Subject: Folding drone with a network box, 100 a year

Hello,

We set up temporary wireless networks for rescue teams. We need a folding electric quadcopter in the 895 mm class (rotor diagonal) that carries a removable equipment box under its body. One person takes it out of a van, unfolds it by hand and flies it, and changes the batteries in the field without tools.

The box holds our own computer: 70 x 58 x 12 mm, 15 W, supplied at 12 V. It needs one network socket, two USB-A and one USB-C within reach from outside, and two WLAN whip antennas. The aircraft must be able to lift 2.7 kg, counting the box and everything in it, because we will add equipment later.

With the box as first equipped, take-off mass should be 8.8 kg and hovering time half an hour. Our chargers and spare packs fix the supply at 52.8 V when full. Standing on the ground, the aircraft may be 600 mm high at most, antennas included, to fit the van's shelf. Keep at least 50 mm free under the box for rough grass. It lands itself, so its downward cameras need a view of the ground.

It will fly in light rain and between -10 and +35 °C. It gets knocked about in the van.

We expect to order 100 a year. This is a premium tool: reliability and low mass come before price, but we do look at the price. A small drone workshop will build it. They have no autoclave, and they will pay for moulds only for parts that we also buy as spares.

Please tell us early if any of these targets fight each other.

Regards,
Head of field equipment

# The design

**What the nose load does to the lift**

The first question is where the box goes. Under the middle of the body it would balance best, but it would cover the downward cameras and the air inlets in the belly. I hang it under the nose, with its rear edge, rain hood included, 86 mm ahead of the first belly camera. The price is a forward centre of mass.

I estimate 9.0 kg with the first equipment, centred 34 mm ahead of the middle of the rotors. The rotors are about 567 mm apart lengthwise, so each front corner hovers on 88 N x 0.56 / 2 = 25 N. With the full 2.7 kg the aircraft weighs about 10.7 kg, the centre moves to about 65 mm ahead, and a front corner needs 32 N.

The 895 mm class limits the propeller. At 533 mm, front and rear discs pass about 30 mm apart, so the discs of 570 mm propellers would overlap. This propeller takes about 0.03 N m per newton. The main motor, a direct-drive outrunner with a 64 x 10 mm stator, is rated at 0.85 N m and peaks at 1.3 N m, which gives 28 N and 43 N. That suits the rear corners. In front, 32 N would keep it above its rating all the time.

A stronger front motor on the same propeller is one way out. For 60 N it would have to turn at 4,400 x √(60/43) = 5,200 rpm, with 1.4 times the pull on the blade roots. I prefer a second rotor with a smaller motor above each front pod, turning against the lower one. It adds 0.55 N m rated and 0.82 N m peak. On paper a front corner then has 47 N rated and 71 N peak. Allowing a sixth for working in each other's wash leaves about 39 N and 59 N, against 32 N needed. The upper motor has a shaft, bearings and hub of its own, of the same types as the main motor's. The cost is roughly 0.3 kg per side, and the mass target feels it.

The main motors hang under the arms, which leaves the pod tops free for the upper rotors in front and the satellite antennas at the rear.

**Arms that fold and still feel solid**

Plug-in arms would be simple, but they can be lost and their connectors wear. I use a hinge in each arm. Front arms fold rearward and rear arms forward, 100° each, with the axes skewed 14° so that the arms pass over each other.

The worst bending at a hinge is 71 N x 0.297 m = 21 N m. The root and the lug that turns in it are 7075. If the lug's 12 mm tongue took all of that moment alone, its weakest grooved section would see about 130 MPa with the axis's skew counted, against a yield of about 500 MPa. The section at the pin's hole, the notch effect of the grooves and fatigue aren't in that sum, and must be worked out before release. Outside the lug a bought carbon tube, 25 x 23 mm, sees 71 N x 186 mm / 435 mm³ = 30 MPa.

A plain latch would leave play at the hinge. Instead a sleeve runs on two helical tracks, and half a turn moves it 12 mm onto a slightly conical seat that spans the joint. Spring balls hold it at both ends. It is glass-filled PBT, for mass. Its journal has 0.08 mm of clearance, of which 30 K of cooling closes about 0.02 mm.

Folded, the arm is held by friction alone. A front arm with both motors is about 0.94 kg, so on level ground the skewed axis lets gravity turn it with at most 0.94 x 9.81 x 0.297 x sin 14° = 0.66 N m. Two tight acetal bushes on the pin drag with about 1 N m. With the aircraft carried on its side, gravity's share grows to 0.66 / sin 14° = 2.7 N m and the arm can swing into someone, so a hook-and-loop strap, 25 mm wide and 1.2 m long, comes with each aircraft. It goes round the body and the folded arms, between the belly cameras, before anyone lifts them.

**A frame without moulds**

A moulded carbon body would be light, but it needs moulds and an autoclave. I mill a 6061 frame and two V-shaped spars, and close the frame with a screwed 1.2 mm plate. Left open, the frame would twist easily whenever diagonal rotors pull unequally. The frame's floor is 1.2 mm and its sides are thin channels. The front shelf, which carries four rotors and the payload, stays solid.

Shells, battery bay and tray are printed in PA12 powder, because 100 sets do not pay for moulds. Most of the skin is 1 mm, with 2 mm at the screws. Pods and leg sockets are hollow and curved, so they are investment cast in A356, over printed patterns that save a wax mould, and then milled at the fits. Pods are metal because they also take the speed controllers' heat. Only the blades and the rubber feet get moulds, and both are spares.

**Hanging 2.7 kg ahead of its dampers**

The box hangs from a 3 mm plate on four rubber dampers under the front shelf. The damper rows are 28 mm apart, and the box's centre lies 90 mm ahead of the front row. On the plate alone, the front pair would carry 26.5 N x 118 / 28 = 112 N. So a printed yoke on the box reaches out to two milled struts, which hold it through rubber bobbins of their own and run up to the front spar.

The case is folded 0.8 mm 5052 with welded corner posts, 188 mm wide, 322 mm long and 100 mm deep with its tray. An inner deck carries the computer under a finned heat sink, a fused supply board and two 40 mm fans. Between computer and board, 115 mm is left for leads and later equipment, which will need a plate of its own, as the deck is open there. Two rollers sit under the tray. A printed rain hood, 17 mm deep and open only below, is glued over the air openings at each end.

Two legs stand 60 mm ahead of the rotors' middle, close to the loaded centre of mass. They splay 20° to skids 358 mm apart. A threaded collar releases each leg by hand.

**Supply and leads**

Two bought packs of 274 Wh slide in from the rear, side by side, and a quarter-turn bar holds both. At peak the motors draw 4 x 16 + 2 x 8 = 80 A, and the packs give 100 A. Each arm has a 25 A fuse, for at most 24 A in front. One 6 mm cable runs through spar, hinge and tube to each pod, with a coil in the tube as slack for folding. The box gets 24 V and Ethernet by an outside cable from a roof socket, and makes its own 12 V.

**Building and servicing it**

Spars are dowelled and screwed to the frame, then come the power board, the arm roots and the arms. The top plate, battery bay, avionics and shells follow. Each pod is finished on the bench, with its controllers wired to the motor, then plugged to the arm's cable and clamped on. Legs, box, propellers and batteries come last. A damaged pod comes off with four clamp screws and one plug, and its capacitor draws out of the tube's rubber grip with it.

**Check against the brief**

- Rotor diagonal: met, about 895 mm between motors.
- Lift of 2.7 kg: met in thrust by calculation, 32 N needed and about 39 N rated at a front corner; flight and landing at 10.7 kg are to be tested.
- Take-off mass of 8.8 kg: missed, 9.0 kg with cables. Later equipment goes on top, up to about 10.7 kg. The upper rotors take 0.6 kg, and lifting 2.7 kg needs them or heavier front motors: can you accept 9.0 kg?
- Half an hour: missed by calculation. Ideal hover power is about 570 W. At the 57% overall efficiency that the propellers' torque and speed suggest, that is 1.0 kW. Computer, radio, fans and lamps add about 0.04 kW, and 82% of 548 Wh gives 0.43 h. With the full 2.7 kg I expect only about 0.34 h. Half an hour needs 1.04 kW x 0.5 h / 0.82 = 634 Wh, so packs of at least 317 Wh must be found at the same size and mass, once a hover test has confirmed the power. They must still give 82% of their energy at -10 °C, or be warmed before take-off. Their 317 Wh is 16% more than now: if no such pack is sold, half an hour and the mass target fight each other.
- Supply of 52.8 V: met in voltage, 12 cells x 4.4 V = 52.8 V when full. Whether your spare packs fit the bay and its sockets, and your chargers the new packs, is open: can you send me their drawings and data?
- Height of 600 mm: met, 519 mm at the roof whips.
- Free height of 50 mm: met, 64 mm under the rollers.
- Computer, sockets and antennas: met. The deck has a place of 70 x 58 x 12 mm, and the box's 24 V x 2 A = 48 W covers 15 W for the computer and 2 W for the fans. One network, two USB-A and one USB-C socket open in the box's side, and two WLAN whips stand on its top.
- Removable box: met, but with a hex key for four long screws, besides two knobs and the outside cable.
- Downward view: met. The box cuts the front belly camera's view only from about 36° ahead of vertical, and the rear one's from about 46°. Between the front air inlets a camera would lose it from about 8°, so both sit further back, and the rear one has its own opening in the frame's floor.
- Folding and battery change by hand: met, with one nuisance. The box's outside cable must be unplugged before the rear right arm folds its last 10°.
- Rain and temperature: to be tested. Motors are open and drain freely, with varnished windings, and boards are coated. The box is the weak spot: bare, its fan grilles and vents would let rain in, so they have the hoods. The mouth of each hood is at least as large as the openings behind it, but the cooling must be tested with them. The data sockets have their bezels bedded in silicone, and rubber plugs close them and the two pinholes beside them in flight. A socket with a lead in it isn't sealed, and must be kept dry.
- Knocks: to be tested. I estimate that the belly's 2 mm tail, standing free, would be at its limit under a 30 N knock. That is a third of the aircraft's weight, so two screws from behind hold the tail to lugs under the battery bay. The lightened frame is also softest in twist.
- Price: not costed. I need quotes for 100 sets before release.

The model that follows still has the 274 Wh packs. I won't release it without the larger ones. The strap and the rubber plugs aren't in it, and must be packed with each aircraft.

design.py (build123d, millimetres) builds the pieces and their assembly, and ends with product, the parts list, where each made piece names the folder of its shop programs. Its other words: bodies: what moves as one, the first standing still; joins: how the copies of a body hold; joints: a tree, each at 0 in the pose drawn; stops: copies that meet at the end of a range; followers: pushed along until they touch; cables: drawn only; order: each copy with the way it comes from, and how far; show: about six seconds of the product at work; yearly: how many are made in a year; spec: the ratings, loads, sizes and flows of such a product; drives: what moves each axis; tools: tool points with their payload; balances: it walks, flies, swims or balances; tolerances: datums, sizes and fits that matter, by piece. Part 1 of 5:

FILE: design.py
"""Folding quadcopter of the 895 mm class with an underslung payload box. z up, nose toward -y."""

import math
from bisect import bisect
from functools import cache

from build123d import *


# ---------------------------------------------------------------- fits and fasteners
SLIP, BOND, TIGHT, LOOSE = 0.04, 0.15, 0.03, 0.3  # off the shaft; glue line; press; play or glue line in printed pieces
CLEAR = {2: 2.4, 2.2: 2.6, 2.9: 3.4, 3: 3.4, 4: 4.5}  # clearance holes
PILOT = {2.2: 1.7, 2.9: 2.3}  # for tapping screws
PITCH = {2: 0.4, 3: 0.5, 4: 0.7}
SUNK_HEAD, CAP_HEAD = 2.24, {2: 3.8, 3: 5.5, 4: 7}  # ISO 10642 head, in diameters; ISO 4762 heads
INSERT_LENGTH = {3: 5, 4: 6}
CLINCH_SHANK = 0.76  # self-clinching nuts of shank code 0, for sheet from 0.8
SLEEVE_TUBE = (4.3, 8)  # bore and outside of the metal tubes that take a screw's pull through printed pieces
SMA_D, SMA_PITCH, SMA_HEX, SMA_FLANGE, SMA_NOSE, SMA_TAIL = 6.35, 0.706, 8, 4.5, 5, 5.5  # SMA bulkhead jack, 1/4-36 UNS

# ---------------------------------------------------------------- skeleton
FRONT_MOUTH, FRONT_SWEEP = (88, -165, 304), 23  # where an arm leaves its spar; degrees from x
REAR_MOUTH, REAR_SWEEP = (58, 140, 294), 28
ARM_LENGTH, POD_TILT = 308, 6
FOLD, FOLD_SKEW = 100, 14  # the skew lets the folded arms pass over each other
STOW_ANGLES = (30, 75)  # stowed blades from their arm, front and rear
ROTOR_POSE = (20, 104, 44, 112, 116, 104)  # front left, front right, rear left, rear right, upper left, upper right
BLADE_POSE = (-8, 11, 12, -15, 0, 0, -20, 20, -8, 20, 4, 2)
SKID, LEG_SPLAY = (179, -60, 15.5), 20
BOX_AT = (0, -239, 205)

# ---------------------------------------------------------------- fuselage skin
HULL_HALF, HULL_RADIUS = 47, 7
SKIN, WALL = 1, 2  # printed covers, and where they are screwed or carry something
HULL_BOTTOM, HULL_REAR, NOSE_FRONT = 267.5, 171, -182
HULL_SIDE = [(-162, HULL_BOTTOM), (150, HULL_BOTTOM), (HULL_REAR, 290), (HULL_REAR, 400), (150, 421), (-88, 442), (-146, 432), (NOSE_FRONT, 408), (NOSE_FRONT, 372), (-175, 308)]  # y, z
HULL_FACETS = [  # three points of each, on the +x side: cheek, temple, shoulder
    [(39, NOSE_FRONT, 390), (HULL_HALF, -172, 390), (HULL_HALF, -166, 300)],
    [(HULL_HALF, -170, 402), (HULL_HALF, -82, 417), (29, -88, 442)],
    [(HULL_HALF, -82, 417), (HULL_HALF, 156, 391), (29, -88, 442)],
]
CHIN_Z, CHIN_REAR, CHIN_RAMP = 280, -110, 8
WAIST_Z, NOSE_SEAM, SEAM_GAP, BELLY_TAIL = 311, -163, 0.4, 135
PANEL = [(-87, 313.5), (91, 313.5), (91, 393), (-87, 413)]  # y, z
PANEL_T, PANEL_SUNK, PANEL_LEDGE = 1.1, 0.9, 9
SKIRT_SCREW_Z = 317
PANEL_SCREWS = [(-45, SKIRT_SCREW_Z), (84, SKIRT_SCREW_Z), (84, 388), (-70, 405)]
SKIRT_SCREW_Y = 158
TAIL_SCREW = (34, 303)  # x, z; from behind, through the belly's tail into the battery bay
SIDE_VENT = [(-109, 379), (-109, 391), (-137, 383)]
VISOR_Z, VISOR_W, VISOR_H, VISOR_FRONT, VISOR_BACK = 390, 87, 33, -183, -171
EYE_X, EYE_D, EYE_SCOOP, EYE_SUNK = 31, 14, 23, 4
WINDOW_W, WINDOW_H, WINDOW_R, WINDOW_T = 37, 25, 5, 2
CAMERA_D, CAMERA_L = 9, 4
SIDE_EYE = (151, 381)
BEACON_AT, BEACON_D, BEACON_H = (0, 72, 431), 13, 19
WHIP_AT, WHIP_LENGTH, WHIP_THICK = (42.5, 86, 415), 104, 47
PORT_AT = (-12, -118, 437)  # accessory socket on the roof
BUTTON_AT, FITTING_D = (0, 112, 425), 9  # power button; the stems of button, beacon and socket
CLIP_Y, CLIP_ZS, CLIP_W, BOX_CABLE_D, BOX_CABLE_X = -159.5, (394, 356), 6, 3.5, -49.5  # clips of the outside cable

# ---------------------------------------------------------------- frame and spars
FRAME_HALF, FRAME_FRONT, FRAME_REAR, FRAME_BOTTOM, FRAME_WALL, REAR_BEVEL = 42, -158, 133, 272, 2, 19
TRAY_FRONT, TRAY_REAR, SHELF_UNDER, CHEEK_TS, CHEEK_ENDS = -99, 88, 283, (5, 3), (-122, 108)
TRAY_ENDS = (TRAY_FRONT + 2 * FRAME_WALL, TRAY_REAR - FRAME_WALL)
RIB_YS, RIB_TOP, BOARD_SEAT, FLOOR_HOLE = (-78, -9, 60), 276.5, 281.5, 54
FRAME_FLOOR, REAR_WINDOW, REAR_WINDOW_Y = 1.2, (60, 18), 100  # only the rear shelf has a window: the front one carries four rotors and the payload
SIDE_T, SIDE_WEB, SIDE_FLANGE, SIDE_POST = 6.5, 1.2, 2, 9  # each side is a channel, open outward, with a post at the leg's screws
SIDE_HOLE, SIDE_HOLE_YS = 20, (-60, -2, 49)
BOARD_BOSS_X, BOARD_BOSS_D, BELLY_SCREW_X = 20, 7, 29
FLOOR_HOLE_YS, BELLY_EYE_YS, EYE_HOLE = (-45, 25), (25, 75), 16  # both belly cameras keep clear of the payload box; the rear one has a hole of its own
LEG_PAD, LEG_PAD_Z, LEG_FLANGE = 52, 293, 4
LEG_SCREWS = [(y, z) for y in (-20, 20) for z in (-9, 9)]
TOP_PLATE_T, RIM_X, RIM_BOSS = 1.2, 39, (6, 13)  # the top plate closes the frame to a box, which carries the twist between the spars
FRAME_TOP = WAIST_Z - TOP_PLATE_T
BAY_SCREW_YS, TOP_PLATE_YS = (-24, 74), (-94, -32, 25, 82)
PLUG_HATCH, PLUG_HATCH_Y, TOP_PLATE_HOLE, TOP_PLATE_HOLE_YS = (62, 29), -69.5, 48, (-12, 48)
CABLE_NOTCH, SPAR_NOTCH, CUTTER_R, SMALL_CUTTER_R = 54, 24, 5.5, 3.2
DAMPERS, DAMPER_D, DAMPER_H = [(x, y) for x in (-33, 33) for y in (-149, -121)], 15, 20
SPAR_H, SPAR_CHAMFER, SPAR_WEB, SPAR_FLOOR = 33, 5, 32, 6
SPAR_WALL, SPAR_SKIN, SPAR_BOSS, SPAR_PAD, SPAR_CORNER_R = 2, 2, 8, 4.5, 4.5  # inside the shells a spar is a trough, whose floor is full only under the screws
SPAR_HOLLOW, SPAR_HOLLOW_R, SPAR_HOLLOW_TO, SPAR_LAND = 30, 9, 35, 5.5  # a spar is undercut to a square tube between and behind the two lands of a socket
SPAR_SCREWS, SPAR_DOWELS = [(-24, -7), (24, -7), (-14, -18), (14, -18)], [(-12, -6), (12, -6)]
DOWEL_D, DOWEL_SLOT = 4, 5  # the first dowel places a spar; the second lies in a slot, and only keeps it from turning
SPIGOT_D, SPIGOT_L, ROOT_SCREW_AT = 28, 26, -14
ARM_CABLE_D, ARM_CABLE_X = 6, -2  # the arm's cable keeps to the hinge's closed side, away from the stop faces
WIRE_BORE, GROMMET_BORE, GROMMET_L = 14, 8, 6  # an XT30 plug passes the bores; the grommets are split, and sprung in after it

# ---------------------------------------------------------------- arm hinge; z runs out along the arm, x is the side it folds to
BARREL_D, BARREL_END, CONE_D, CONE_END, CONE_TAPER = 32, 50, 31.2, 62, 0.2
PIN_X, PIN_Z, PIN_D, PIN_SEAT, PIN_HEAD_D = 8, 11, 5, 10.5, 12
SLOT_H, SLOT_FLOOR, TONGUE_H, TONGUE_FILLET = 14, 3, 12, 1.5
SLOT_END = PIN_Z - (BARREL_D / 2 - PIN_X) * math.tan(math.radians(FOLD / 2))
RIBS, RIB_GAP, RIB_DEPTH = (24, 30, 36), 3, 4.5
BUSH_D, BUSH_FLANGE, ROOT_BORE, ROOT_NECK, ROOT_HOLLOW = 7, 9.4, 19, 11, 25
ROOT_TROUGH_R, ROOT_TROUGH_ANGLE, ROOT_TROUGH_END = 12.3, 100, 21  # the closed side is milled out beside screw and pin
ROOT_WEB = (36, 39.5)  # the neck, whose cut faces are the open stop
TONGUE_GROOVE, TONGUE_GROOVE_ZS = (6.5, 9), (18, 55)  # in the stop face, along the axis of bending: width and depth, ends
JOURNAL_D, LOCK_LEAD, LOCK_TRAVEL = 27, 24, 12  # half a turn draws the sleeve onto the cone
JOURNAL_PLAY = 2 * SLIP  # the plastic sleeve stays free in the cold
TRACK_W, TRACK_FLOOR, FOLLOWER_D, FOLLOWER_L, FOLLOWER_Z = 3.3, 24, 3, 6, 67.5  # two helical tracks, and a pin of the sleeve in each
PLUNGER_D, PLUNGER_L, BALL_D, BALL_OUT, DETENT_Z = 4, 5, 3, 0.8, 70  # press-in ball plunger; two click into the lug, shut and open
PLUNGER_OVER = 0.08  # its body is sold this much over the H7 hole
PLUNGER_SEAT = PLUNGER_D + TIGHT  # the glass-filled sleeve bears less interference than metal
DIMPLE_D, DIMPLE_AHEAD = 2.8, 1  # a dimple lies this many degrees past the stop, so that its ball keeps pushing
LUG_FACE, TUBE_START, PLUG_L = 62.5, 90, 32
LUG_HOLE_AT = (-2.5, 0, LUG_FACE)  # the cable's hole in the lug's web lies off the axis, beside the tongue's root
SLEEVE_D, SLEEVE_START, SLEEVE_END, SLEEVE_RIM, SLEEVE_FLAT, SLEEVE_MOUTH = 37, 51, 95, 8, 17.5, 33
SLEEVE_JOURNAL = (64, TUBE_START - LOCK_TRAVEL)
TUBE_D, TUBE_WALL, TUBE_SHORT = 25, 1, 22.5
GRIP_Z, GRIP_T, SQUEEZE = 260, 6, 0.6  # rubber plug in the tube's end for the arm's plug and the capacitor
CAPACITOR_D, CAPACITOR_L, CAPACITOR_AT = 10, 30, (-4.8, 0, 246)
ARM_PLUG, ARM_PLUG_AT = (5.4, 15.6, 28), (4.4, 0, 244)  # XT30 (2+2), plug in socket


def cone_d(z):
    return CONE_D - CONE_TAPER * (z - BARREL_END)


# Turned outlines: (diameter, z) or (diameter, z, chamfer), from the lower end to the upper one.
ROOT_OUT = [(SPIGOT_D - SLIP, -SPIGOT_L + 0.5, 0.8), (SPIGOT_D - SLIP, 0), (BARREL_D, 0, 0.4), (BARREL_D, BARREL_END), (CONE_D, BARREL_END), (cone_d(CONE_END), CONE_END, 0.5)]
ROOT_IN = [(ROOT_HOLLOW, ROOT_OUT[0][1]), (ROOT_HOLLOW, ROOT_SCREW_AT - 4), (ROOT_BORE, ROOT_SCREW_AT - 4), (ROOT_BORE, ROOT_WEB[0]), (ROOT_NECK, ROOT_WEB[0], 0.4), (ROOT_NECK, ROOT_WEB[1], 0.4),
           (ROOT_HOLLOW, ROOT_WEB[1]), (ROOT_HOLLOW, CONE_END, 0.4)]
ROOT_RECESSES = [(ROOT_HOLLOW, ROOT_SCREW_AT + 4, 3), (21, 18.5, ROOT_WEB[0]), (28, ROOT_WEB[1] + 0.5, BARREL_END - 1)]  # diameter, from, to: the wall is full only at the screw and the pin
LUG_OUT = [(BARREL_D, PIN_Z - 6), (BARREL_D, BARREL_END - 0.5), (CONE_D - 2 * SLIP, BARREL_END), (cone_d(CONE_END) - 2 * SLIP, CONE_END), (JOURNAL_D - JOURNAL_PLAY, LUG_FACE), (JOURNAL_D - JOURNAL_PLAY, TUBE_START, 0.5),
           (TUBE_D - 2 * TUBE_WALL - BOND, TUBE_START), (TUBE_D - 2 * TUBE_WALL - BOND, TUBE_START + PLUG_L, 0.5)]
LUG_IN = [(20.8, LUG_FACE + GROMMET_L), (20.8, TUBE_START + PLUG_L, 0.2)]
LUG_RELIEF = (TRACK_FLOOR - 0.4, LUG_FACE, TRACK_W + 0.1)  # where the tracks run out
SLEEVE_OUT = [(SLEEVE_D, SLEEVE_START, 1.5), (SLEEVE_D, SLEEVE_END, 1)]
SLEEVE_IN = [(cone_d(SLEEVE_START), SLEEVE_START), (cone_d(SLEEVE_JOURNAL[0] - 1), SLEEVE_JOURNAL[0] - 1), (JOURNAL_D, SLEEVE_JOURNAL[0]), (JOURNAL_D, SLEEVE_JOURNAL[1]),
             (SLEEVE_MOUTH, SLEEVE_JOURNAL[1]), (SLEEVE_MOUTH, SLEEVE_END, 0.3)]
STOP_OUT = [(30, TUBE_START), (30, TUBE_START + 4, 0.5)]  # keeps the sleeve on its lug
STOP_IN = [(TUBE_D + 0.1, TUBE_START), (TUBE_D + 0.1, TUBE_START + 4, 0.3)]
SLEEVE_RINGS = [(SLEEVE_D - 1.6, z, 1) for z in (SLEEVE_START + SLEEVE_RIM - 2, SLEEVE_END - SLEEVE_RIM + 1)]  # grooves: (floor diameter, z, width)
PIN_OUT = [(PIN_D - TIGHT, -PIN_SEAT - 2.3, 0.4), (PIN_D - TIGHT, SLOT_H / 2), (PIN_D + TIGHT, SLOT_H / 2 + 0.5), (PIN_D + TIGHT, PIN_SEAT), (PIN_HEAD_D, PIN_SEAT), (PIN_HEAD_D, PIN_SEAT + 5), (PIN_HEAD_D - 3, PIN_SEAT + 6), (PIN_HEAD_D - 3, PIN_SEAT + 8.5, 0.8)]
PIN_GROOVE = (4, -PIN_SEAT - 0.8, 0.8)  # DIN 6799 4
BUSH_OUT = [(BUSH_D + 2 * TIGHT, -5.8, 0.3), (BUSH_D + 2 * TIGHT, 0), (BUSH_FLANGE, 0), (BUSH_FLANGE, 0.95)]
BUSH_IN = [(PIN_D - 2 * TIGHT, -5.8), (PIN_D - 2 * TIGHT, 0.95)]  # as fitted: tight on the pin, so that the arm drags with about 1 N m and stays where it is left

# ---------------------------------------------------------------- pod; origin on the tube's axis, z along the motor
MOTOR_FACE, POD_BOTTOM, POD_TOP, POD_OUT, POD_IN = -24, -21.5, 20, 25, -22  # the carrier's floor lies between motor and pod
POD_SIDE, POD_BEVEL, POD_WALL, POD_ROOF = [(POD_OUT, 15), (0, 21.5), (POD_IN, 14)], 2, 1.5, 14.5
POD_CREASE, CREASE_H = [(17, POD_BOTTOM), (-1, 1), (POD_IN, 1), (POD_IN, POD_BOTTOM)], 0.6  # x, z of the raised facet on each side
NECK_D, NECK_TOP, POD_BORE, POD_MOUTH = 41, 31, 37, 23
POD_RECESS, POD_RECESS_TOP = 39.8, 19  # the bore is undercut between ledges and neck
LEDGE_X, LEDGE_Y, LEDGE_T, MOTOR_SCREWS = 11.2, 9.8, 4, [(x, y) for x in (-8, 8) for y in (-13, 13)]
CLAMP_D, CLAMP_END, CLAMP_START, CLAMP_SEAT, CLAMP_GAP = 33, -50, -21.5, 7, 0.5
SADDLE_END, MOUTH_END, CLAMP_INNER = 0.3 - TUBE_SHORT, -5, CLAMP_START - 2 * SEAM_GAP
CLAMP_SCREWS, CLAMP_LUG_D, CLAMP_LUG_H = [(x, y) for x in (-27, -42) for y in (-16.5, 16.5)], 8.5, 11
PEG_X, PEG_D, PEG_L = -34.5, 3, 5  # clocks the pod on its tube
LAMP_W, LAMP_H, LAMP_T, LAMP_Z, LAMP_HOLE = 20, 32, 2.5, -1, 7
ESC_W, ESC_H, ESC_Z, ESC_HOLES, PCB_T = 35, 40, 2.5, [(14.8, -11.5), (-14.8, -7.5)], 1.6
WEB_T, WEB_TOP, WEB_WINDOW, PAD_T = 6, -2.5, (24, -12), 0.5  # the carrier's web; width and top of the window behind the phase joints
CARRIER_BOSS, CARRIER_BOSS_TOP = 22, -18.4
PHASE_PLUG, PHASE_PLUG_Y, UPPER_LEAD_HOLE = (13.3, 5.3, 19), -12.2, (4, -13.2)  # MR30, plug in socket; diameter and y
CAP_THREAD, CAP_PITCH, LID_FLOOR, LID_TOP, LID_SCREW_Z, LID_CIRCLE = 50, 1, 32.5, 38, 26.2, 19  # M50 x 1
CAP_BOTTOM, CAP_TOP, ANTENNA_CAP_BOTTOM, ANTENNA_CAP_TOP = 31, 68, 23, 56
LID_BOTTOM, LID_BORE, CAP_THREAD_TOP, CAP_ROOF = 23, 31, 36.3, 1.6
SPIGOT_OUT = [(POD_BORE - SLIP, LID_BOTTOM, 0.5), (POD_BORE - SLIP, NECK_TOP)]
LID_OUT = [*SPIGOT_OUT, (CAP_THREAD, NECK_TOP, 0.7), (CAP_THREAD, CAP_THREAD_TOP - 1), (48.4, CAP_THREAD_TOP - 0.2), (48.4, LID_TOP, 0.4)]
LID_IN = [(LID_BORE, LID_BOTTOM, 0.4), (LID_BORE, NECK_TOP), (10, NECK_TOP), (10, LID_FLOOR), (46, LID_FLOOR), (46, LID_TOP)]
ANTENNA_CAP_OUT = [(56, ANTENNA_CAP_BOTTOM, 0.6), (51, ANTENNA_CAP_TOP - 8, 1.5), (39, ANTENNA_CAP_TOP, 1.5)]
ANTENNA_CAP_IN = [(53, ANTENNA_CAP_BOTTOM, 0.3), (51.8, CAP_BOTTOM - 0.9), (CAP_THREAD, CAP_BOTTOM), (CAP_THREAD, CAP_THREAD_TOP), (48.9, CAP_THREAD_TOP), (48.9, LID_TOP), (46.6, LID_TOP),
                  (46.6, ANTENNA_CAP_TOP - 8), (37, ANTENNA_CAP_TOP - CAP_ROOF), (0, ANTENNA_CAP_TOP - CAP_ROOF), (0, ANTENNA_CAP_TOP)]

# ---------------------------------------------------------------- main motor, in the pod's frame
MOTOR_D, MOTOR_PILOT, BASE_UNDER = 76, 20, -32
SHAFT_D, BEARING_D, BEARING_W, BEARING_RING = 8, 16, 5, 10.6  # 688
SHAFT_BORE = 5
BEARING_ZS = (-28, -51.5)
POST_RECESS = (17, BEARING_ZS[1] + BEARING_W + 1.5, BEARING_ZS[0] - 1.5)  # diameter, from, to: between the bearings' shoulders
STATOR_D, STATOR_H, STATOR_TOP, STATOR_BORE, SLOTS, POLES, AIR_GAP = 64, 10, -38, 20, 24, 28, 0.5
TOOTH, TOOTH_TIP, SLOT_MOUTH, BACK_IRON = (9.5, 2.6), 1, 1.6, 2.5  # a tooth's length and width
COIL_SIDE, COIL_END, STATOR_SPOKES, STATOR_SPOKE = 1, 1.5, 4, 5
RING_D, RING_H, RING_BOTTOM, RING_SEAT = 72, 11, -48.5, 8
BELL_TOP, BELL_FLOOR, BELL_BOTTOM = -32.6, -53.5, -58
BELL_WEB, BELL_BOSS = 2, 27  # the floor is full only at the hub's screws
BASE_WINDOW_STARTS, BASE_RIM, BASE_SPOKE = (22, 19, 19, 11.5, 11.5, 19, 19, 11.5), 1.5, 2.2  # each window runs in under the carrier as far as the leads, a screw or the post
BASE_WEB = 5.5  # inside its rim the base is only as thick as its threads are long
PHASE_HOLE, PHASE_AT = 7, (14.5, 9.4)
BELL_VENTS, BELL_VENT_Z, BELL_VENT_H, BELL_VENT_CUTTER, BELL_VENT_AT = 10, -56, 7, 20, 42.5
BELL_HOLES, BELL_HOLE_D, BELL_HOLE_AT = 6, 19, 24
HUB_PILOT, HUB_SCREW_Y = 13, 10.5
BASE_OUT = [(STATOR_BORE - SLIP, BEARING_ZS[1], 0.5), (STATOR_BORE - SLIP, STATOR_TOP), (22, STATOR_TOP), (22, BASE_UNDER), (MOTOR_D, BASE_UNDER, 0.3), (MOTOR_D, -28), (48, MOTOR_FACE), (MOTOR_PILOT - SLIP, MOTOR_FACE), (MOTOR_PILOT - SLIP, MOTOR_FACE + 1, 0.3)]
BEARING_SEAT = BEARING_D - 0.01  # M7 seat
BASE_IN = [(BEARING_SEAT, BEARING_ZS[1], 0.3), (BEARING_SEAT, BEARING_ZS[1] + BEARING_W), (14, BEARING_ZS[1] + BEARING_W), (14, BEARING_ZS[0]), (BEARING_SEAT, BEARING_ZS[0]), (BEARING_SEAT, MOTOR_FACE + 1, 0.3)]
BELL_OUT = [(HUB_PILOT - SLIP, BELL_BOTTOM - 5, 0.5), (HUB_PILOT - SLIP, BELL_BOTTOM), (MOTOR_D, BELL_BOTTOM, 0.8), (MOTOR_D, BELL_TOP, 0.3)]
BELL_IN = [(SHAFT_D, BELL_BOTTOM - 5), (SHAFT_D, BELL_FLOOR, 0.3), (RING_D - 1, BELL_FLOOR), (RING_D - 1, RING_BOTTOM), (RING_D, RING_BOTTOM),
           (RING_D, RING_BOTTOM + RING_SEAT), (RING_D + 2, RING_BOTTOM + RING_SEAT + 1), (RING_D + 2, BELL_TOP)]
SHAFT_OUT = [(SHAFT_D + TIGHT, BELL_BOTTOM - 4.5, 0.5), (SHAFT_D + TIGHT, BELL_FLOOR), (10.4, BELL_FLOOR), (10.4, BEARING_ZS[1]), (SHAFT_D, BEARING_ZS[1]), (SHAFT_D, -20, 0.5)]
SHAFT_IN = [(SHAFT_BORE, SHAFT_OUT[0][1]), (SHAFT_BORE, SHAFT_OUT[-1][1])]
SHIM_T = 0.5
SHAFT_GROOVE = (7, BEARING_ZS[0] + BEARING_W + SHIM_T, 1)  # DIN 6799 7

# ---------------------------------------------------------------- upper motor, in the pod's frame
# The cap is its bell. It has the main motor's shaft and bearings, turned over.
UPPER_SEAT, UPPER_BOSS, UPPER_VENTS, UPPER_VENT_D, UPPER_VENT_AT = 69, 26, 12, 4, 15.3
OVER = UPPER_SEAT + BELL_BOTTOM  # what lies at z in the main motor lies at OVER - z in this one
UPPER_STATOR_D, UPPER_STATOR_H, UPPER_STATOR_Z, UPPER_SLOTS, UPPER_POLES, UPPER_RING_D, UPPER_TOOTH = 40, 20, 38, 18, 24, 46, (7.5, 2)
UPPER_RING, UPPER_FLOOR = (UPPER_STATOR_Z - 0.5, UPPER_STATOR_Z + UPPER_STATOR_H + 0.5), (33.7, 35.5)
UPPER_RING_SEAT = 11  # the cap holds the ring by its upper half; below that it is a thin skirt
POST_TOP, POST_SEATS = OVER - BEARING_ZS[1], [OVER - z - BEARING_W for z in BEARING_ZS]
UPPER_RECESS = (POST_RECESS[0], OVER - POST_RECESS[2], OVER - POST_RECESS[1])
UPPER_BASE_OUT = [*SPIGOT_OUT, (NECK_D, NECK_TOP), (NECK_D, UPPER_FLOOR[1], 2), (22, UPPER_FLOOR[1]), (22, UPPER_STATOR_Z), (STATOR_BORE - SLIP, UPPER_STATOR_Z), (STATOR_BORE - SLIP, POST_TOP, 0.5)]
UPPER_BASE_IN = [(LID_BORE, LID_BOTTOM, 0.4), (LID_BORE, UPPER_FLOOR[0]), (BEARING_SEAT, UPPER_FLOOR[0], 0.3), (BEARING_SEAT, POST_SEATS[0] + BEARING_W), (14, POST_SEATS[0] + BEARING_W), (14, POST_SEATS[1]), (BEARING_SEAT, POST_SEATS[1]), (BEARING_SEAT, POST_TOP, 0.3)]
MOTOR_CAP_OUT = [(55, CAP_BOTTOM, 0.6), (48, CAP_TOP - 8, 1.5), (37, CAP_TOP, 0.6), (UPPER_BOSS, CAP_TOP), (UPPER_BOSS, UPPER_SEAT), (HUB_PILOT - SLIP, UPPER_SEAT), (HUB_PILOT - SLIP, UPPER_SEAT + 5, 0.5)]
MOTOR_CAP_IN = [(52.6, CAP_BOTTOM), (48.6, UPPER_RING[1] - UPPER_RING_SEAT), (UPPER_RING_D, UPPER_RING[1] - UPPER_RING_SEAT, 0.5), (UPPER_RING_D, UPPER_RING[1]), (UPPER_RING_D - 1.5, UPPER_RING[1]), (37, OVER - BELL_FLOOR), (SHAFT_D, OVER - BELL_FLOOR, 0.3), (SHAFT_D, UPPER_SEAT + 5)]

# ---------------------------------------------------------------- propeller; the hub's z points away from its motor
PROP_D, PIVOT_X, PIVOT_D, BLADE_FOLD = 533, 20, 5, 90
ROOT_T, ROOT_HALF, ROOT_L, GATE_FLAT, EYE_BUSH = 6, 11, 16, 10.3, 7
WASHER_D, WASHER_T, ROOT_PLAY = 16, 0.5, 0.1  # the blade's bending goes through the washers' rims into hub and plate
SPRING_D, SPRING_SEAT, SHOULDER_L = 10, 0.5, 12  # the wave spring lies in a recess, where it can't be crushed
HUB_T, HUB_W, HUB_END_R, HUB_PLATE_T = 6.5, 30, 8.5, 2.5
HUB_CORES, HUB_SKIN, HUB_HOLLOW = [(4.8, 5.4, 11.2), (7, 12.5, 7.5)], 1.2, 15.6  # diameter, x and y of the blind holes in the motor's side; the bore beyond the pilot
HUB_BLOCK_H = ROOT_T + 2 * WASHER_T + ROOT_PLAY
SHOULDER_SEAT = SHOULDER_L - HUB_PLATE_T - HUB_BLOCK_H
BLADE_ROWS = [  # from the pivot: x, leading edge, trailing edge, thickness, edge thickness, angle (254 mm pitch)
    (ROOT_L, ROOT_HALF, -ROOT_HALF, ROOT_T, ROOT_T, 0), (30, 13, -18, 5, 2.6, 13), (45, 16, -31, 4.2, 1.2, 20), (60, 17, -36, 3.8, 1, 21),
    (100, 15.5, -32, 3.3, 1, 18), (160, 12.5, -25, 2.7, 1, 13), (210, 10, -20, 2.2, 1, 10), (250, 8, -17, 1.8, 1, 8.5)]
TIP_RAKE, LOWER_CONING, UPPER_CONING = 12, -4, 1  # coning: root to tip; a blade leaves its root level and curves to it

# ---------------------------------------------------------------- legs; origin in the skid, z up the leg
LEG_D, LEG_START, LEG_TOP, LEG_PIN_Z, LEG_PIN_X = 22, 12, 290, 287, 2  # the pin is off centre: a leg goes in one way only
COLLAR_THREAD, COLLAR_PITCH, LEG_RING_Z, LEG_BARREL_Z, SOCKET_Z = 26, 1, 249, 253, 264  # M26 x 1
SOCKET_D, SOCKET_TOP, SOCKET_WALL, SOCKET_POCKET = 31, 302, 2, 20.5
LEG_BARREL_OUT = [(COLLAR_THREAD, LEG_BARREL_Z, 0.7), (COLLAR_THREAD, LEG_TOP + 2, 0.5)]
LEG_BARREL_IN = [(LEG_D + 0.1, LEG_BARREL_Z, 0.4), (LEG_D + 0.1, LEG_TOP + 2)]
LEG_RING_OUT = [(24.5, LEG_RING_Z, 0.3), (24.5, LEG_BARREL_Z)]
LEG_RING_IN = [(LEG_D + 0.1, LEG_RING_Z, 0.3), (LEG_D + 0.1, LEG_BARREL_Z)]
COLLAR_OUT = [(27, LEG_RING_Z - 2, 0.6), (29.2, LEG_RING_Z + 1), (29.2, SOCKET_Z - 4), (30, SOCKET_Z - 3.2), (30, SOCKET_Z - 0.5, 0.5)]
COLLAR_IN = [(LEG_D + 0.4, LEG_RING_Z - 2), (LEG_D + 0.4, LEG_RING_Z), (24.9, LEG_RING_Z), (24.9, LEG_RING_Z + 2.5), (COLLAR_THREAD, LEG_RING_Z + 2.5), (COLLAR_THREAD, SOCKET_Z - 0.5, 0.3)]
SKID_D, SKID_FRONT, SKID_REAR = 18, -248, 93
TEE_D, TEE_L, TEE_STEM_D, TEE_STEM_H = 22, 42, 26, 39
FOOT_D, FOOT_NECK, FOOT_DEEP, FOOT_BORE = 31, 15, 9, SKID_D - 0.8

# ---------------------------------------------------------------- batteries and avionics
PACK_W, PACK_H, PACK_L, PACK_X, PACK_FRONT, PACK_CHAMFER = 39.4, 76, 240, 22.7, -54, 11  # 660 cm3
PACK_PLUG, PLUG_PLAY, LEAD_IN = (14, 26, 8), 0.4, 1  # the plug has more play than the pack has in its bay
BAY_HALF, BAY_TOP, BAY_REAR, BAY_WALL, BAY_FLOOR, BAY_CHAMFER = 44.7, 391.5, 168, 2, 2, 13
BAY_WINDOW, BAY_WINDOW_Z, BAY_SLOT, BAY_SLOT_X = (44, 62), 354, (22, 60), 17.5  # through sides and middle wall; through floor and roof
PACK_Z = WAIST_Z + BAY_FLOOR + PACK_H / 2  # the packs lie on the bay's floor
GUIDE_GAPS, SHELF_WINDOW = [(-16, 66), (92, 150)], (38, 56)  # from y to y; the packs' lower corners are guided only where the screws are
PLUG_PAD, PLUG_FLANGE, PLUG_PLATE = 8, 3, (18, 41)
LOCK_HUB, LOCK_L, LOCK_W, LOCK_T, LOCK_WALL, LOCK_PASS = 20, 58, 4, 7.5, 12, 23  # the packs' grooves pass the open lock
DOG_AT, DOG_D, DOG_H = 6.3, 4, 2.5  # a dog on the post runs in the lock's slot; opposite it, a ball plunger clicks in at both ends
SHELF_Z, SHELF_FRONT, AVIONICS_Y, AVIONICS_Z, SPACER_H = 321, -152, -118, 329, 20
SHELF_HALF, SHELF_WEB_HS, SHELF_RIB = 38, (30, 20), (6, 6.5)  # the webs' heights at the bay and at the front; a rib ties each boss to its web
SHELF_POST_Y, SHELF_POST_D, SHELF_POST_H, SHELF_TOE_D = -103, 9.5, 26, 7  # a hollow post in each web is screwed to the frame's cheek, ahead of the top plate
AVIONICS_SIZE, AVIONICS_HOLES = (60, 64), [(x, y) for x in (-25.5, 25.5) for y in (-27.5, 27.5)]
RADIO_H, RADIO_SINK, SINK_BASE, SINK_FIN, SINK_PORT = 9, (42, 44, 15), 1.5, 1, 5
POWER_SIZE, IMU_AT = (62, 152), (0, -20)
# Sockets and wire holes on the boards, in each board's x and y
PACK_SOCKETS, PACK_DATA_SOCKETS = [(21.5, -60.5), (-21.5, -60.5)], [(22.5, -51.5), (-22.5, -51.5)]
ARM_SOCKETS, BUS_SOCKETS = [(6.5, -62), (-6.5, -62), (6.5, 62), (-6.5, 62)], [(7, -71), (-7, -71), (7, 71), (-7, 71)]
LINK_SOCKET, PAYLOAD_SOCKET = (7.2, -51.5), (-6.5, -52)
FLIGHT_SOCKETS = {"link": (7.2, 26.5), "radio": (-9, 26.5), "fan": (25, 15), "beacon": (-25, 15), "inertial": (15, -20)}
ESC_PHASES, ESC_SUPPLY, ESC_CAPACITOR = [(x, -16.6) for x in (-8.5, 0, 8.5)], [(14.7, -1.9), (14.7, 2.6)], [(9.9, 3.6), (6.6, 3.6)]
ESC_ONWARD, ESC_BUS, ESC_AUX = [(-x, y) for x, y in ESC_SUPPLY], (9, 16.6), (-8.5, 16.6)
BOX_INLET_SOCKET, BOX_COMPUTER_SOCKET, BOX_FAN_SOCKETS = (-20, 22), (22, -10), [(10, -22), (-10, -22)]
FAN, FAN_T, FAN_HOLES = 40, 10, 32  # 40 mm fan standard

# ---------------------------------------------------------------- payload mount
MOUNT_Y, MOUNT_CIRCLE, MOUNT_PILOT, PLATE_T, PLATE_HALF, PLATE_NOSE_R = -230, 32, 20, 3, 44, 30
PLATE_WINDOW, PLATE_WINDOW_Y = (46, 86), -159
DOME_D, DOME_TOP_D, DOME_H, MOUNT_RING_H, YOKE_H, YOKE_D, YOKE_ARM_D, DOME_RIBS = 126, 100, 24, 10, 11, 44, 9, 6
MOUNT_RING_OUT = [(52, 0, 0.5), (52, 3), (58, 5), (58, MOUNT_RING_H, 0.8), (MOUNT_PILOT, MOUNT_RING_H), (MOUNT_PILOT, MOUNT_RING_H + 4, 0.5)]
MOUNT_RING_IN = [(16, 0), (16, MOUNT_RING_H + 4)]
MOUNT_RING_CORE, MOUNT_RING_SPOKE = (9.2, 24.3), 11  # pockets between the sleeves, in the face that seats
STRUT_TOP, STRUT_FOOT, STRUT_W, STRUT_PAD = (16, -177, 309), (78, -238, 231), 11, 5
YOKE_FOOT, YOKE_ROOT, STRUT_DAMPER_H = (75, 12), (17, 5), 15  # each strut holds the yoke through a rubber bobbin
STRUT_RUN = math.hypot(STRUT_FOOT[0] - STRUT_TOP[0], STRUT_FOOT[2] - STRUT_TOP[2])
STRUT_CHANNEL = (88, 7.5, 5.5)  # in the strut's back: length, width, depth
KNOB_D, KNOB_SHANK = 11, 9

# ---------------------------------------------------------------- payload box; origin in the middle of its top
BOX_W, BOX_L, BOX_H, CASE_H, TRAY_RIM, TRAY_INSET, TRAY_WALL, TRAY_FLOOR = 188, 322, 100, 56, 18, 14, 1.1, SKIN
TRAY_RIBS, TRAY_RIB_PITCH, TRAY_RIB_H, TRAY_PAD, FORK_PAD = 5, 53, 6, 9.5, (35, 26)  # the outer ribs cross the forks' pads; rim and floor have the full wall at the screws
SHEET, BEND_R, POST, POST_CHAMFER = 0.8, 1.4, 6, 3
GRILLE_X, GRILLE_Z, GRILLE_D, GRILLE_HUB, GRILLE_SPOKES, GRILLE_SPOKE = 52, -27, 42, 24, 12, 1.6
BOSS_HOLE = 6
BOSS_OUT = [(BOSS_HOLE - LOOSE, -SHEET - 1, 0.3), (BOSS_HOLE - LOOSE, 0), (16, 0), (16, 1.5)]
SOCKETS = {"Network socket": (54, -33, 24, 17), "USB socket": (6, -34, 28, 16), "Service socket": (-35, -40, 14, 6)}  # y, z, cut-out
MOUTHS = {"Network socket": (11.9, 8.4, 14, 1), "USB socket": (12.5, 5.1, 9, 2), "Service socket": (8.4, 2.6, 6.5, 1)}  # RJ45, USB-A, USB-C: width, height, depth, count
USB_PITCH, PINHOLES, PINHOLE_D = 8.5, [(83, -13), (10, -48)], 2.5
INLET_AT, INLET_D = (102, -37), 12
REAR_VENTS, REAR_VENT = 13, (5, 30, 10)  # count; width, height, pitch
HOOD_HALF, HOOD_ENDS, HOOD_OUT, HOOD_FLANGE, HOOD_WEB_X = 75.5, (-50, -3), 17, 6, 25  # the webs stand between two vents, and between the grilles
BOX_WHIP, BOX_WHIP_LENGTH, BOX_WHIP_THICK = (69, -144), 138, 72
DECK_SPACER_H, DECK_HALF, DECK_LIP, TRAY_SCREW = 47, 85, -68, (55, -61)
DECK_TOP = -SHEET - DECK_SPACER_H
DECK_SPACERS = [(x, y) for x in (-78, 78) for y in (-110, 140)]
SINK, SINK_Y, SINK_SCREWS, COMPUTER_H = (58, 70, 12), 100, [(x, y) for x in (-16, 16) for y in (-27, 27)], 12  # the computer lies under the sink
DECK_WINDOW = (68, 42)  # between the computer's screws
PAYLOAD_BOARD, PAYLOAD_BOARD_Y, PAYLOAD_HOLES, STANDOFF_H = (70, 56), -78, [(x, y) for x in (-30, 30) for y in (-23, 23)], 8
FAN_WALL_Y, FAN_FEET, FAN_FOOT = -146, [(-20, -137), (20, -137)], 8
KNUCKLE_AT, KNUCKLE_DROP, KNUCKLE_SCREW_X, FORK_W, FORK_CHEEK = (62, -113), 28, 12, 28, 3.5
ROLLER_D, ROLLER_W, ROLLER_R, ROLLER_PIN = 26, 20, 7, 4


# ================================================================ helpers
BASE = (Align.CENTER, Align.CENTER, Align.MIN)
SIDES = (1, -1)


def facing(origin, z, x=None):
    return Location(Plane(origin, x_dir=x, z_dir=z))


def point(place, *p):
    return [round(v, 3) for v in (place * Pos(*p)).position]


def way(place, *v):
    return [round(c, 6) for c in (place * Pos(*v)).position - place.position]


def polar(radius, degrees):
    return radius * math.cos(math.radians(degrees)), radius * math.sin(math.radians(degrees))


def circle_of(diameter, count=4, start=45):
    return [polar(diameter / 2, start + 360 * k / count) for k in range(count)]


def contour(outside, inside=None):
    """The half section (radius, z) of a turned piece, chamfers included: up the outside and down the inside."""
    ring = [*outside, *(inside or [(0, outside[0][1]), (0, outside[-1][1])])[::-1]]
    corners, out = [Vector(p[0] / 2, p[1]) for p in ring], []
    for k, (p, corner) in enumerate(zip(ring, corners)):
        beside = (corners[k - 1], corners[(k + 1) % len(ring)])
        out += [corner + (other - corner).normalized() * p[2] for other in beside] if len(p) > 2 else [corner]
    return [(v.X, v.Y) for v in out]


def turned(outside, inside=None, grooves=()):
    """That half section as a sketch on XZ, less its grooves."""
    with BuildSketch(Plane.XZ) as half:
        Polygon(*contour(outside, inside), align=None)
        for d, z, width in grooves:
            with Locations((d / 2, z)):
                Rectangle(10, width, align=Align.MIN, mode=Mode.SUBTRACT)
    return half.sketch


def block(x0, x1, y0, y1, z0, z1, mode=Mode.ADD):
    with Locations((min(x0, x1), min(y0, y1), min(z0, z1))):
        Box(abs(x1 - x0), abs(y1 - y0), abs(z1 - z0), align=Align.MIN, mode=mode)


def pins(places, d, start, end, mode=Mode.ADD):
    """A round along each place's z, from start to end."""
    with Locations(*[p * Pos(0, 0, min(start, end)) for p in places]):
        Cylinder(d / 2, abs(end - start), align=BASE, mode=mode)


def holes(places, d, depth, above=0):
    pins(places, d, -depth, above, Mode.SUBTRACT)


def countersunk(places, size, depth, above=0):
    """Holes for ISO 10642 screws, whose heads end at each place."""
    head, clear = SUNK_HEAD * size, CLEAR[size]
    rim = [(head, above)] if above else []
    with Locations(*places):
        add(revolved([(clear, -depth), (clear, (clear - head) / 2), (head, 0), *rim]), mode=Mode.SUBTRACT)


def drilled(places, d, depth, thread=0, thread_depth=0):
    """Blind holes with the drill's point, tapped if a thread is given."""
    mouth = [(d, -thread_depth), (thread, -thread_depth), (thread, 0)] if thread else [(d, 0)]
    with Locations(*places):
        add(revolved([(0.01, -depth - 0.3 * d), (d, -depth), *mouth]), mode=Mode.SUBTRACT)


def seat_inserts(places, size):
    holes(places, size + 1, INSERT_LENGTH[size] + 2)


def revolved(outside, inside=None, grooves=()):
    with BuildPart() as part:
        revolve(turned(outside, inside, grooves), Axis.Z)
    return part.part


def on_level(z, spots, down=False):
    return [Pos(x, y, z) * Rot(180 * down, 0, 0) for x, y in spots]


def both(x, *rest):
    return [(s * x, *rest) for s in SIDES]


# ================================================================ places that pieces share
def spar_place(mouth, sweep, outward):
    """A spar's origin is the apex of its V, which opens toward its own -y."""
    return Pos(0, mouth[1] - outward * mouth[0] * math.tan(math.radians(sweep)), mouth[2]) * Rot(0, 0, 90 + 90 * outward)


def spar_mouths(mouth, sweep):
    """Both sockets in the spar's own frame, z pointing out along the arm."""
    dx, dy = polar(1, -sweep)
    return [facing((s * mouth[0], mouth[0] * dy / dx, 0), (s * dx, dy, 0), (0, 0, 1)) for s in SIDES]


def spar_root_screws(mouth, sweep, side):
    return [Pos(point(m, 0, 0, ROOT_SCREW_AT)) * Rot(90 - 90 * side, 0, 0) * Pos(0, 0, SPAR_H / 2) for m in spar_mouths(mouth, sweep)]


SPARS = [spar_place(FRONT_MOUTH, FRONT_SWEEP, -1), spar_place(REAR_MOUTH, REAR_SWEEP, 1)]
SHELF_TOPS = (FRONT_MOUTH[2] - SPAR_H / 2, REAR_MOUTH[2] - SPAR_H / 2)
SPAR_SCREWS_AT = [p for spar, z in zip(SPARS, (SHELF_UNDER, FRAME_BOTTOM)) for p in on_level(z, [point(spar, *s)[:2] for s in SPAR_SCREWS], True)]
SPAR_DOWELS_AT = [p for spar, z in zip(SPARS, SHELF_TOPS) for p in on_level(z, [point(spar, *s)[:2] for s in SPAR_DOWELS])]
STRUT_TOPS = [facing(p, (0, -1, 0)) for p in both(*STRUT_TOP)]
STRUT_TAPS = [facing((x, -SPAR_WEB, STRUT_TOP[2] - FRONT_MOUTH[2]), (0, -1, 0)) for x, in both(STRUT_TOP[0])]
STRUT_REACH = point(SPARS[0], 0, -SPAR_WEB)[1] - STRUT_TOP[1]
LEG_PADS = [Pos(s * FRAME_HALF, SKID[1], LEG_PAD_Z) * Rot(0, 0, 90 - 90 * s) for s in SIDES]
LEG_HOLES = [facing((0, y, z), (1, 0, 0)) for y, z in LEG_SCREWS]
LEGS = [Pos(s * SKID[0], *SKID[1:]) * Rot(0, -s * LEG_SPLAY, 0) for s in SIDES]
BOARD_BOSSES = [p for y in RIB_YS for p in both(BOARD_BOSS_X, y)]
BELLY_SCREWS = [p for y in RIB_YS[::2] for p in both(BELLY_SCREW_X, y)]
BAY_SCREWS, TOP_PLATE_SCREWS = ([p for y in ys for p in both(RIM_X, y)] for ys in (BAY_SCREW_YS, TOP_PLATE_YS))
SHELF_SCREWS = both(RIM_X, SHELF_POST_Y)
PANEL_SCREWS_AT = [facing((s * (HULL_HALF - PANEL_SUNK + PANEL_T), y, z), (s, 0, 0)) for s in SIDES for y, z in PANEL_SCREWS]
SKIRT_SCREWS_AT = [facing((s * HULL_HALF, SKIRT_SCREW_Y, SKIRT_SCREW_Z), (s, 0, 0)) for s in SIDES]
TAIL_SCREWS_AT = [facing(p, (0, 1, 0)) for p in both(TAIL_SCREW[0], HULL_REAR, TAIL_SCREW[1])]

ROOF_EYES = [facing(p, (0, 0, 1)) for p in both(15, -70, 442)]
REAR_EYES = [facing(p, (0, 1, 0)) for p in both(20, HULL_REAR + 1, 399)]
SIDE_EYES = [facing((s * (HULL_HALF + 3), *SIDE_EYE), (s, 0, 0)) for s in SIDES]
BELLY_EYES = [facing((0, y, HULL_BOTTOM - 1), (0, 0, -1)) for y in BELLY_EYE_YS]
NOSE_EYES = [facing(p, (0, -1, 0)) for p in both(EYE_X, VISOR_FRONT + EYE_SUNK, VISOR_Z)]
WINDOW_AT = facing((0, VISOR_FRONT + WINDOW_T + 0.5, VISOR_Z + 1), (0, -1, 0), (1, 0, 0))
PLUG_SEATS = [facing((x, PACK_FRONT - PLUG_PAD, PACK_Z), (0, -1, 0), (1, 0, 0)) for x, in both(PACK_X)]
PLUG_SCREWS = [(0, 17), (0, -17)]
LOCK_AT = facing((0, PACK_FRONT + PACK_L + LOOSE, PACK_Z), (0, 1, 0), (1, 0, 0))
AVIONICS_AT = Pos(0, AVIONICS_Y, AVIONICS_Z)
IN_POD = Rot(0, -POD_TILT, 0)  # the arm's axes, seen from the pod
LID_SCREWS = [Rot(0, 0, 45 + 90 * k) * facing((NECK_D / 2, 0, LID_SCREW_Z), (1, 0, 0)) for k in range(4)]
PEG_AT = IN_POD * Pos(PEG_X, 0, 1 - TUBE_D / 2 - PEG_L)
CARDS = [facing((0, s * (WEB_T / 2 + PAD_T), ESC_Z), (0, s, 0), (-s, 0, 0)) for s in SIDES]  # main and upper motor's controller
WEB_TAPS = [card * Pos(*p, -PAD_T) for card in CARDS for p in ESC_HOLES]
FOLLOWERS = [facing((s * (TRACK_FLOOR / 2 + 0.2), 0, FOLLOWER_Z), (s, 0, 0)) for s in SIDES]
DETENTS = [facing((0, s * JOURNAL_D / 2, DETENT_Z), (0, s, 0)) for s in SIDES]
DIMPLES = [Pos(0, 0, turn * LOCK_LEAD / 360) * Rot(0, 0, turn) * p for turn in (-DIMPLE_AHEAD, 360 * LOCK_TRAVEL / LOCK_LEAD + DIMPLE_AHEAD) for p in DETENTS]
BALL_HIGH = BALL_D / 2 * math.sqrt(2) - DIMPLE_D / 2  # a ball's middle over the face, when it lies in a dimple
ROOT_TAPS = [Rot(0, 0, s * (90 - FOLD_SKEW)) * facing((SPIGOT_D / 2, 0, ROOT_SCREW_AT), (1, 0, 0)) for s in SIDES]
PIN_AT = facing((PIN_X, 0, PIN_Z), (0, 1, 0), (1, 0, 0))
FAN_SCREWS = [(x, y) for x, in both(FAN_HOLES / 2) for y, in both(FAN_HOLES / 2)]
BOX_FANS = [facing((x, FAN_WALL_Y, GRILLE_Z), (0, -1, 0), (1, 0, 0)) for x, in both(GRILLE_X)]
TRAY_SCREWS_AT = [facing((x, s * BOX_L / 2, TRAY_SCREW[1]), (0, s, 0)) for s in SIDES for x, in both(TRAY_SCREW[0])]
MOUNT_IN_BOX = MOUNT_Y - BOX_AT[1]
FORK_SCREWS = [(kx + x, ky) for kx, ky in both(*KNUCKLE_AT) for x, in both(KNUCKLE_SCREW_X)]


# ================================================================ fuselage
@cache
def hull(inset):
    """The faceted body, so far inside its skin."""
    with BuildPart() as body:
        with BuildSketch(Plane.YZ):
            Polygon(*HULL_SIDE, align=None)
            offset(amount=-HULL_RADIUS, kind=Kind.INTERSECTION)
        extrude(amount=HULL_HALF - HULL_RADIUS, both=True)
        for s in SIDES:
            for facet in HULL_FACETS:
                a, b, c = (Vector(s * x, y, z) for x, y, z in facet)
                normal = (b - a).cross(c - a)
                split(bisect_by=Plane(a, z_dir=normal * (s * normal.X)).offset(-HULL_RADIUS), keep=Keep.BOTTOM)
        offset(amount=HULL_RADIUS - inset, kind=Kind.ARC)
        with BuildSketch(Plane.YZ):
            ramp, z = CHIN_REAR + inset / 2, CHIN_Z + inset
            Polygon((-200, 250), (ramp + CHIN_RAMP * (z - 250) / (CHIN_Z - HULL_BOTTOM), 250), (ramp, z), (-200, z), align=None)
        extrude(amount=60, both=True, mode=Mode.SUBTRACT)
    return body.part


def panel_outline(x, inset, radius=5):
    with BuildSketch(Plane.YZ.offset(x)) as outline:
        Polygon(*PANEL, align=None)
        if inset:
            offset(amount=-inset, kind=Kind.INTERSECTION)
        fillet(outline.vertices(), radius)
    return outline.sketch


def camera_seats(places, depth=6):
    """A boss with a pocket for a small camera, and a hole for its lead."""
    pins(places, CAMERA_D + 4, -depth, 0)
    holes(places, CAMERA_D + LOOSE, CAMERA_L)
    holes(places, 5, depth + 1)


def hull_skin(doubled):
    """The hollow body; inside the solid doubled it has the full wall."""
    with BuildPart() as pads:
        add(doubled)
        add(hull(WALL), mode=Mode.SUBTRACT)
    with BuildPart() as room:
        add(hull(SKIN))
        add(pads.part, mode=Mode.SUBTRACT)
    with BuildPart() as skin:
        add(hull(0))
        add(room.part, mode=Mode.SUBTRACT)
    return skin.part


def make_upper_shell():
    whips = [Pos(p) for p in both(*WHIP_AT)]
    with BuildPart() as doubled:  # behind the panels, the skirt's screws, the whips and the socket
        extrude(panel_outline(0, -WALL), amount=HULL_HALF, both=True)
        pins(SKIRT_SCREWS_AT, 9, -3, 0)
        pins([*whips, Pos(PORT_AT)], BEACON_D + 9, -20, 5)
    with BuildPart() as shell:
        add(hull_skin(doubled.part))
        block(-60, 60, NOSE_SEAM, 200, WAIST_Z, 460, Mode.INTERSECT)
        block(-60, 60, -170, -128.5, 300, SHELF_Z, Mode.SUBTRACT)  # over the front spar
        with BuildSketch(Plane.XZ.offset(-BAY_REAR + 12)):  # battery opening
            add(bay_outline(PACK_X + PACK_W / 2 + 1, WAIST_Z - 1, PACK_Z + PACK_H / 2 + 1, PACK_CHAMFER))
        extrude(amount=-30, mode=Mode.SUBTRACT)
        with BuildSketch(Plane.XZ.offset(-BAY_REAR - 0.4)):  # room for the bay's end
            add(bay_outline(BAY_HALF + LOOSE, WAIST_Z - 1, BAY_TOP + LOOSE))
        extrude(amount=20, mode=Mode.SUBTRACT)
        for s in SIDES:
            extrude(panel_outline(s * HULL_HALF, 0), amount=PANEL_SUNK, both=True, mode=Mode.SUBTRACT)
            extrude(panel_outline(s * HULL_HALF, PANEL_LEDGE + 2), amount=WALL + 1, both=True, mode=Mode.SUBTRACT)
            with BuildSketch(Plane.YZ.offset(s * HULL_HALF)) as vent:
                Polygon(*SIDE_VENT, align=None)
                fillet(vent.vertices(), 0.8)
            extrude(amount=WALL + 1, both=True, mode=Mode.SUBTRACT)
        low = [p for p in PANEL_SCREWS_AT if p.position.Z < PACK_Z]
        high = [p for p in PANEL_SCREWS_AT if p.position.Z > PACK_Z]
        pins(high, 5.4, -8.5, -PANEL_T)
        holes(high, PILOT[2.2], 9)
        holes(low + SKIRT_SCREWS_AT, CLEAR[2.2], 4)
        camera_seats(ROOF_EYES)
        camera_seats(REAR_EYES, 8)
        camera_seats(SIDE_EYES, 3 + WALL)
        pins(whips, 9.4, -12, 0)
        holes(whips, SMA_D + LOOSE, 13)
        holes(whips, 10, 0, 12)
        for at in (BEACON_AT, PORT_AT, BUTTON_AT):
            pins([Pos(at)], BEACON_D + 3, -7, 0)
            holes([Pos(at)], FITTING_D + LOOSE, 8)
            holes([Pos(at)], BEACON_D + 3, 0, 5)
    return shell.part


def side_panel():
    with BuildPart() as panel:
        extrude(panel_outline(HULL_HALF - PANEL_SUNK, SEAM_GAP + 0.2, 4.5), amount=PANEL_T)
        chamfer(panel.faces().sort_by(Axis.X)[-1].edges(), 0.4)
        holes(PANEL_SCREWS_AT[:len(PANEL_SCREWS)], CLEAR[2.2], PANEL_T)
    return panel.part


def make_left_panel():
    return side_panel()


def make_right_panel():
    with BuildPart() as panel:
        mirror(side_panel(), Plane.YZ)
    return panel.part


def make_nose_cover():
    seam = Plane.XZ.offset(-NOSE_SEAM)
    rims = [section(hull(inset), seam) for inset in (SKIN + LOOSE, SKIN + LOOSE + WALL)]
    with BuildPart() as lip:  # tucks under the upper shell
        extrude(rims[0], amount=5, dir=(0, 1, 0))
        extrude(rims[0], amount=2.5, dir=(0, -1, 0))
        extrude(rims[1], amount=6, both=True, mode=Mode.SUBTRACT)
        block(-60, 60, -200, 0, SHELF_Z + 4, 460, Mode.INTERSECT)
    with BuildPart() as visor:
        with BuildSketch(Plane.XZ.offset(-VISOR_BACK)):
            with Locations((0, VISOR_Z)):
                SlotOverall(VISOR_W, VISOR_H)
        extrude(amount=VISOR_BACK - VISOR_FRONT)
        fillet(visor.faces().sort_by(Axis.Y)[0].edges(), 3)
        with BuildSketch(Plane.XZ.offset(-VISOR_BACK)):  # cored from behind, round the cameras' seats
            with Locations((0, VISOR_Z)):
                SlotOverall(VISOR_W - 2 * WALL, VISOR_H - 2 * WALL)
                Rectangle(WINDOW_W - 5 + 2 * SKIN, VISOR_H, mode=Mode.SUBTRACT)
                with Locations(*both(EYE_X, 0)):
                    Circle((EYE_D + LOOSE) / 2 + SKIN, mode=Mode.SUBTRACT)
        extrude(amount=VISOR_BACK - VISOR_FRONT - EYE_SUNK - SKIN, mode=Mode.SUBTRACT)
    with BuildPart() as nose:
        add(hull(0))
        add(hull(SKIN), mode=Mode.SUBTRACT)
        block(-60, 60, -200, NOSE_SEAM - SEAM_GAP, 250, 460, Mode.INTERSECT)
        add(lip.part)
        add(visor.part)
        for s in SIDES:
            block(s * 36, s * 60, -166.8, -150, SHELF_TOPS[0] - 0.5, SHELF_Z, Mode.SUBTRACT)  # round the front spar
        pins(STRUT_TOPS, STRUT_W + 0.5, -STRUT_REACH, 0)
        holes(STRUT_TOPS, SLEEVE_TUBE[1] + LOOSE, STRUT_REACH)
        with Locations(*NOSE_EYES):
            add(revolved([(EYE_D + LOOSE, -12), (EYE_D + LOOSE, 0), (EYE_D + 3, 0), (EYE_SCOOP, EYE_SUNK + 0.5)]), mode=Mode.SUBTRACT)
        with BuildSketch(Plane(WINDOW_AT)):
            RectangleRounded(WINDOW_W + 2 * LOOSE, WINDOW_H + 2 * LOOSE, WINDOW_R)
        extrude(amount=5, mode=Mode.SUBTRACT)
        with BuildSketch(Plane(WINDOW_AT)):
            RectangleRounded(WINDOW_W - 5, WINDOW_H - 5, WINDOW_R - 2)
        extrude(amount=-15, mode=Mode.SUBTRACT)
    return nose.part


def make_window():
    with BuildPart() as window:
        with BuildSketch():
            RectangleRounded(WINDOW_W, WINDOW_H, WINDOW_R)
        extrude(amount=WINDOW_T)
    return window.part


def make_belly_shell():
    with BuildPart() as doubled:  # the rim, and the tail, which behind the rear spar's notch is held only by its floor and two screws
        block(-60, 60, -200, 200, WAIST_Z - 5, WAIST_Z)
        block(-60, 60, BELLY_TAIL, 200, 250, WAIST_Z)
    with BuildPart() as belly:
        add(hull_skin(doubled.part))
        block(-60, 60, NOSE_SEAM, 200, 250, WAIST_Z - SEAM_GAP, Mode.INTERSECT)
        block(-60, 60, -170, -128.5, SHELF_TOPS[0] - 0.5, 320, Mode.SUBTRACT)  # front spar
        block(-60, 60, 113, 154, SHELF_TOPS[1] - 0.5, 320, Mode.SUBTRACT)  # rear spar
        block(-60, 60, SKID[1] - LEG_PAD / 2 - 0.5, SKID[1] + LEG_PAD / 2 + 0.5, LEG_PAD_Z - 16.5, 320, Mode.SUBTRACT)  # leg sockets
        holes(on_level(SHELF_UNDER, DAMPERS), DAMPER_D + 2, 5, 2)
        bosses = on_level(FRAME_BOTTOM, BELLY_SCREWS)
        pins(bosses, 9, HULL_BOTTOM - FRAME_BOTTOM + 1, 0)
        holes(bosses, CLEAR[3], 6)
        holes(TAIL_SCREWS_AT, CLEAR[2.2], 4)
        camera_seats(BELLY_EYES)
        with BuildSketch(Plane.XY.offset(HULL_BOTTOM)):  # air inlets
            with Locations(*[(x, y) for x, in both(22) for y in FLOOR_HOLE_YS]), GridLocations(0, 6, 1, 6):
                SlotOverall(20, 2.5)
        extrude(amount=WALL + 1, mode=Mode.SUBTRACT)
    return belly.part


# ================================================================ frame
def frame_outline():
    with BuildSketch() as outline:
        with Locations((0, FRAME_FRONT)):
            Rectangle(2 * FRAME_HALF, FRAME_REAR - FRAME_FRONT, align=(Align.CENTER, Align.MIN))
        chamfer(outline.vertices().group_by(Axis.Y)[-1], REAR_BEVEL)
        fillet(outline.vertices(), 7)
    return outline.sketch
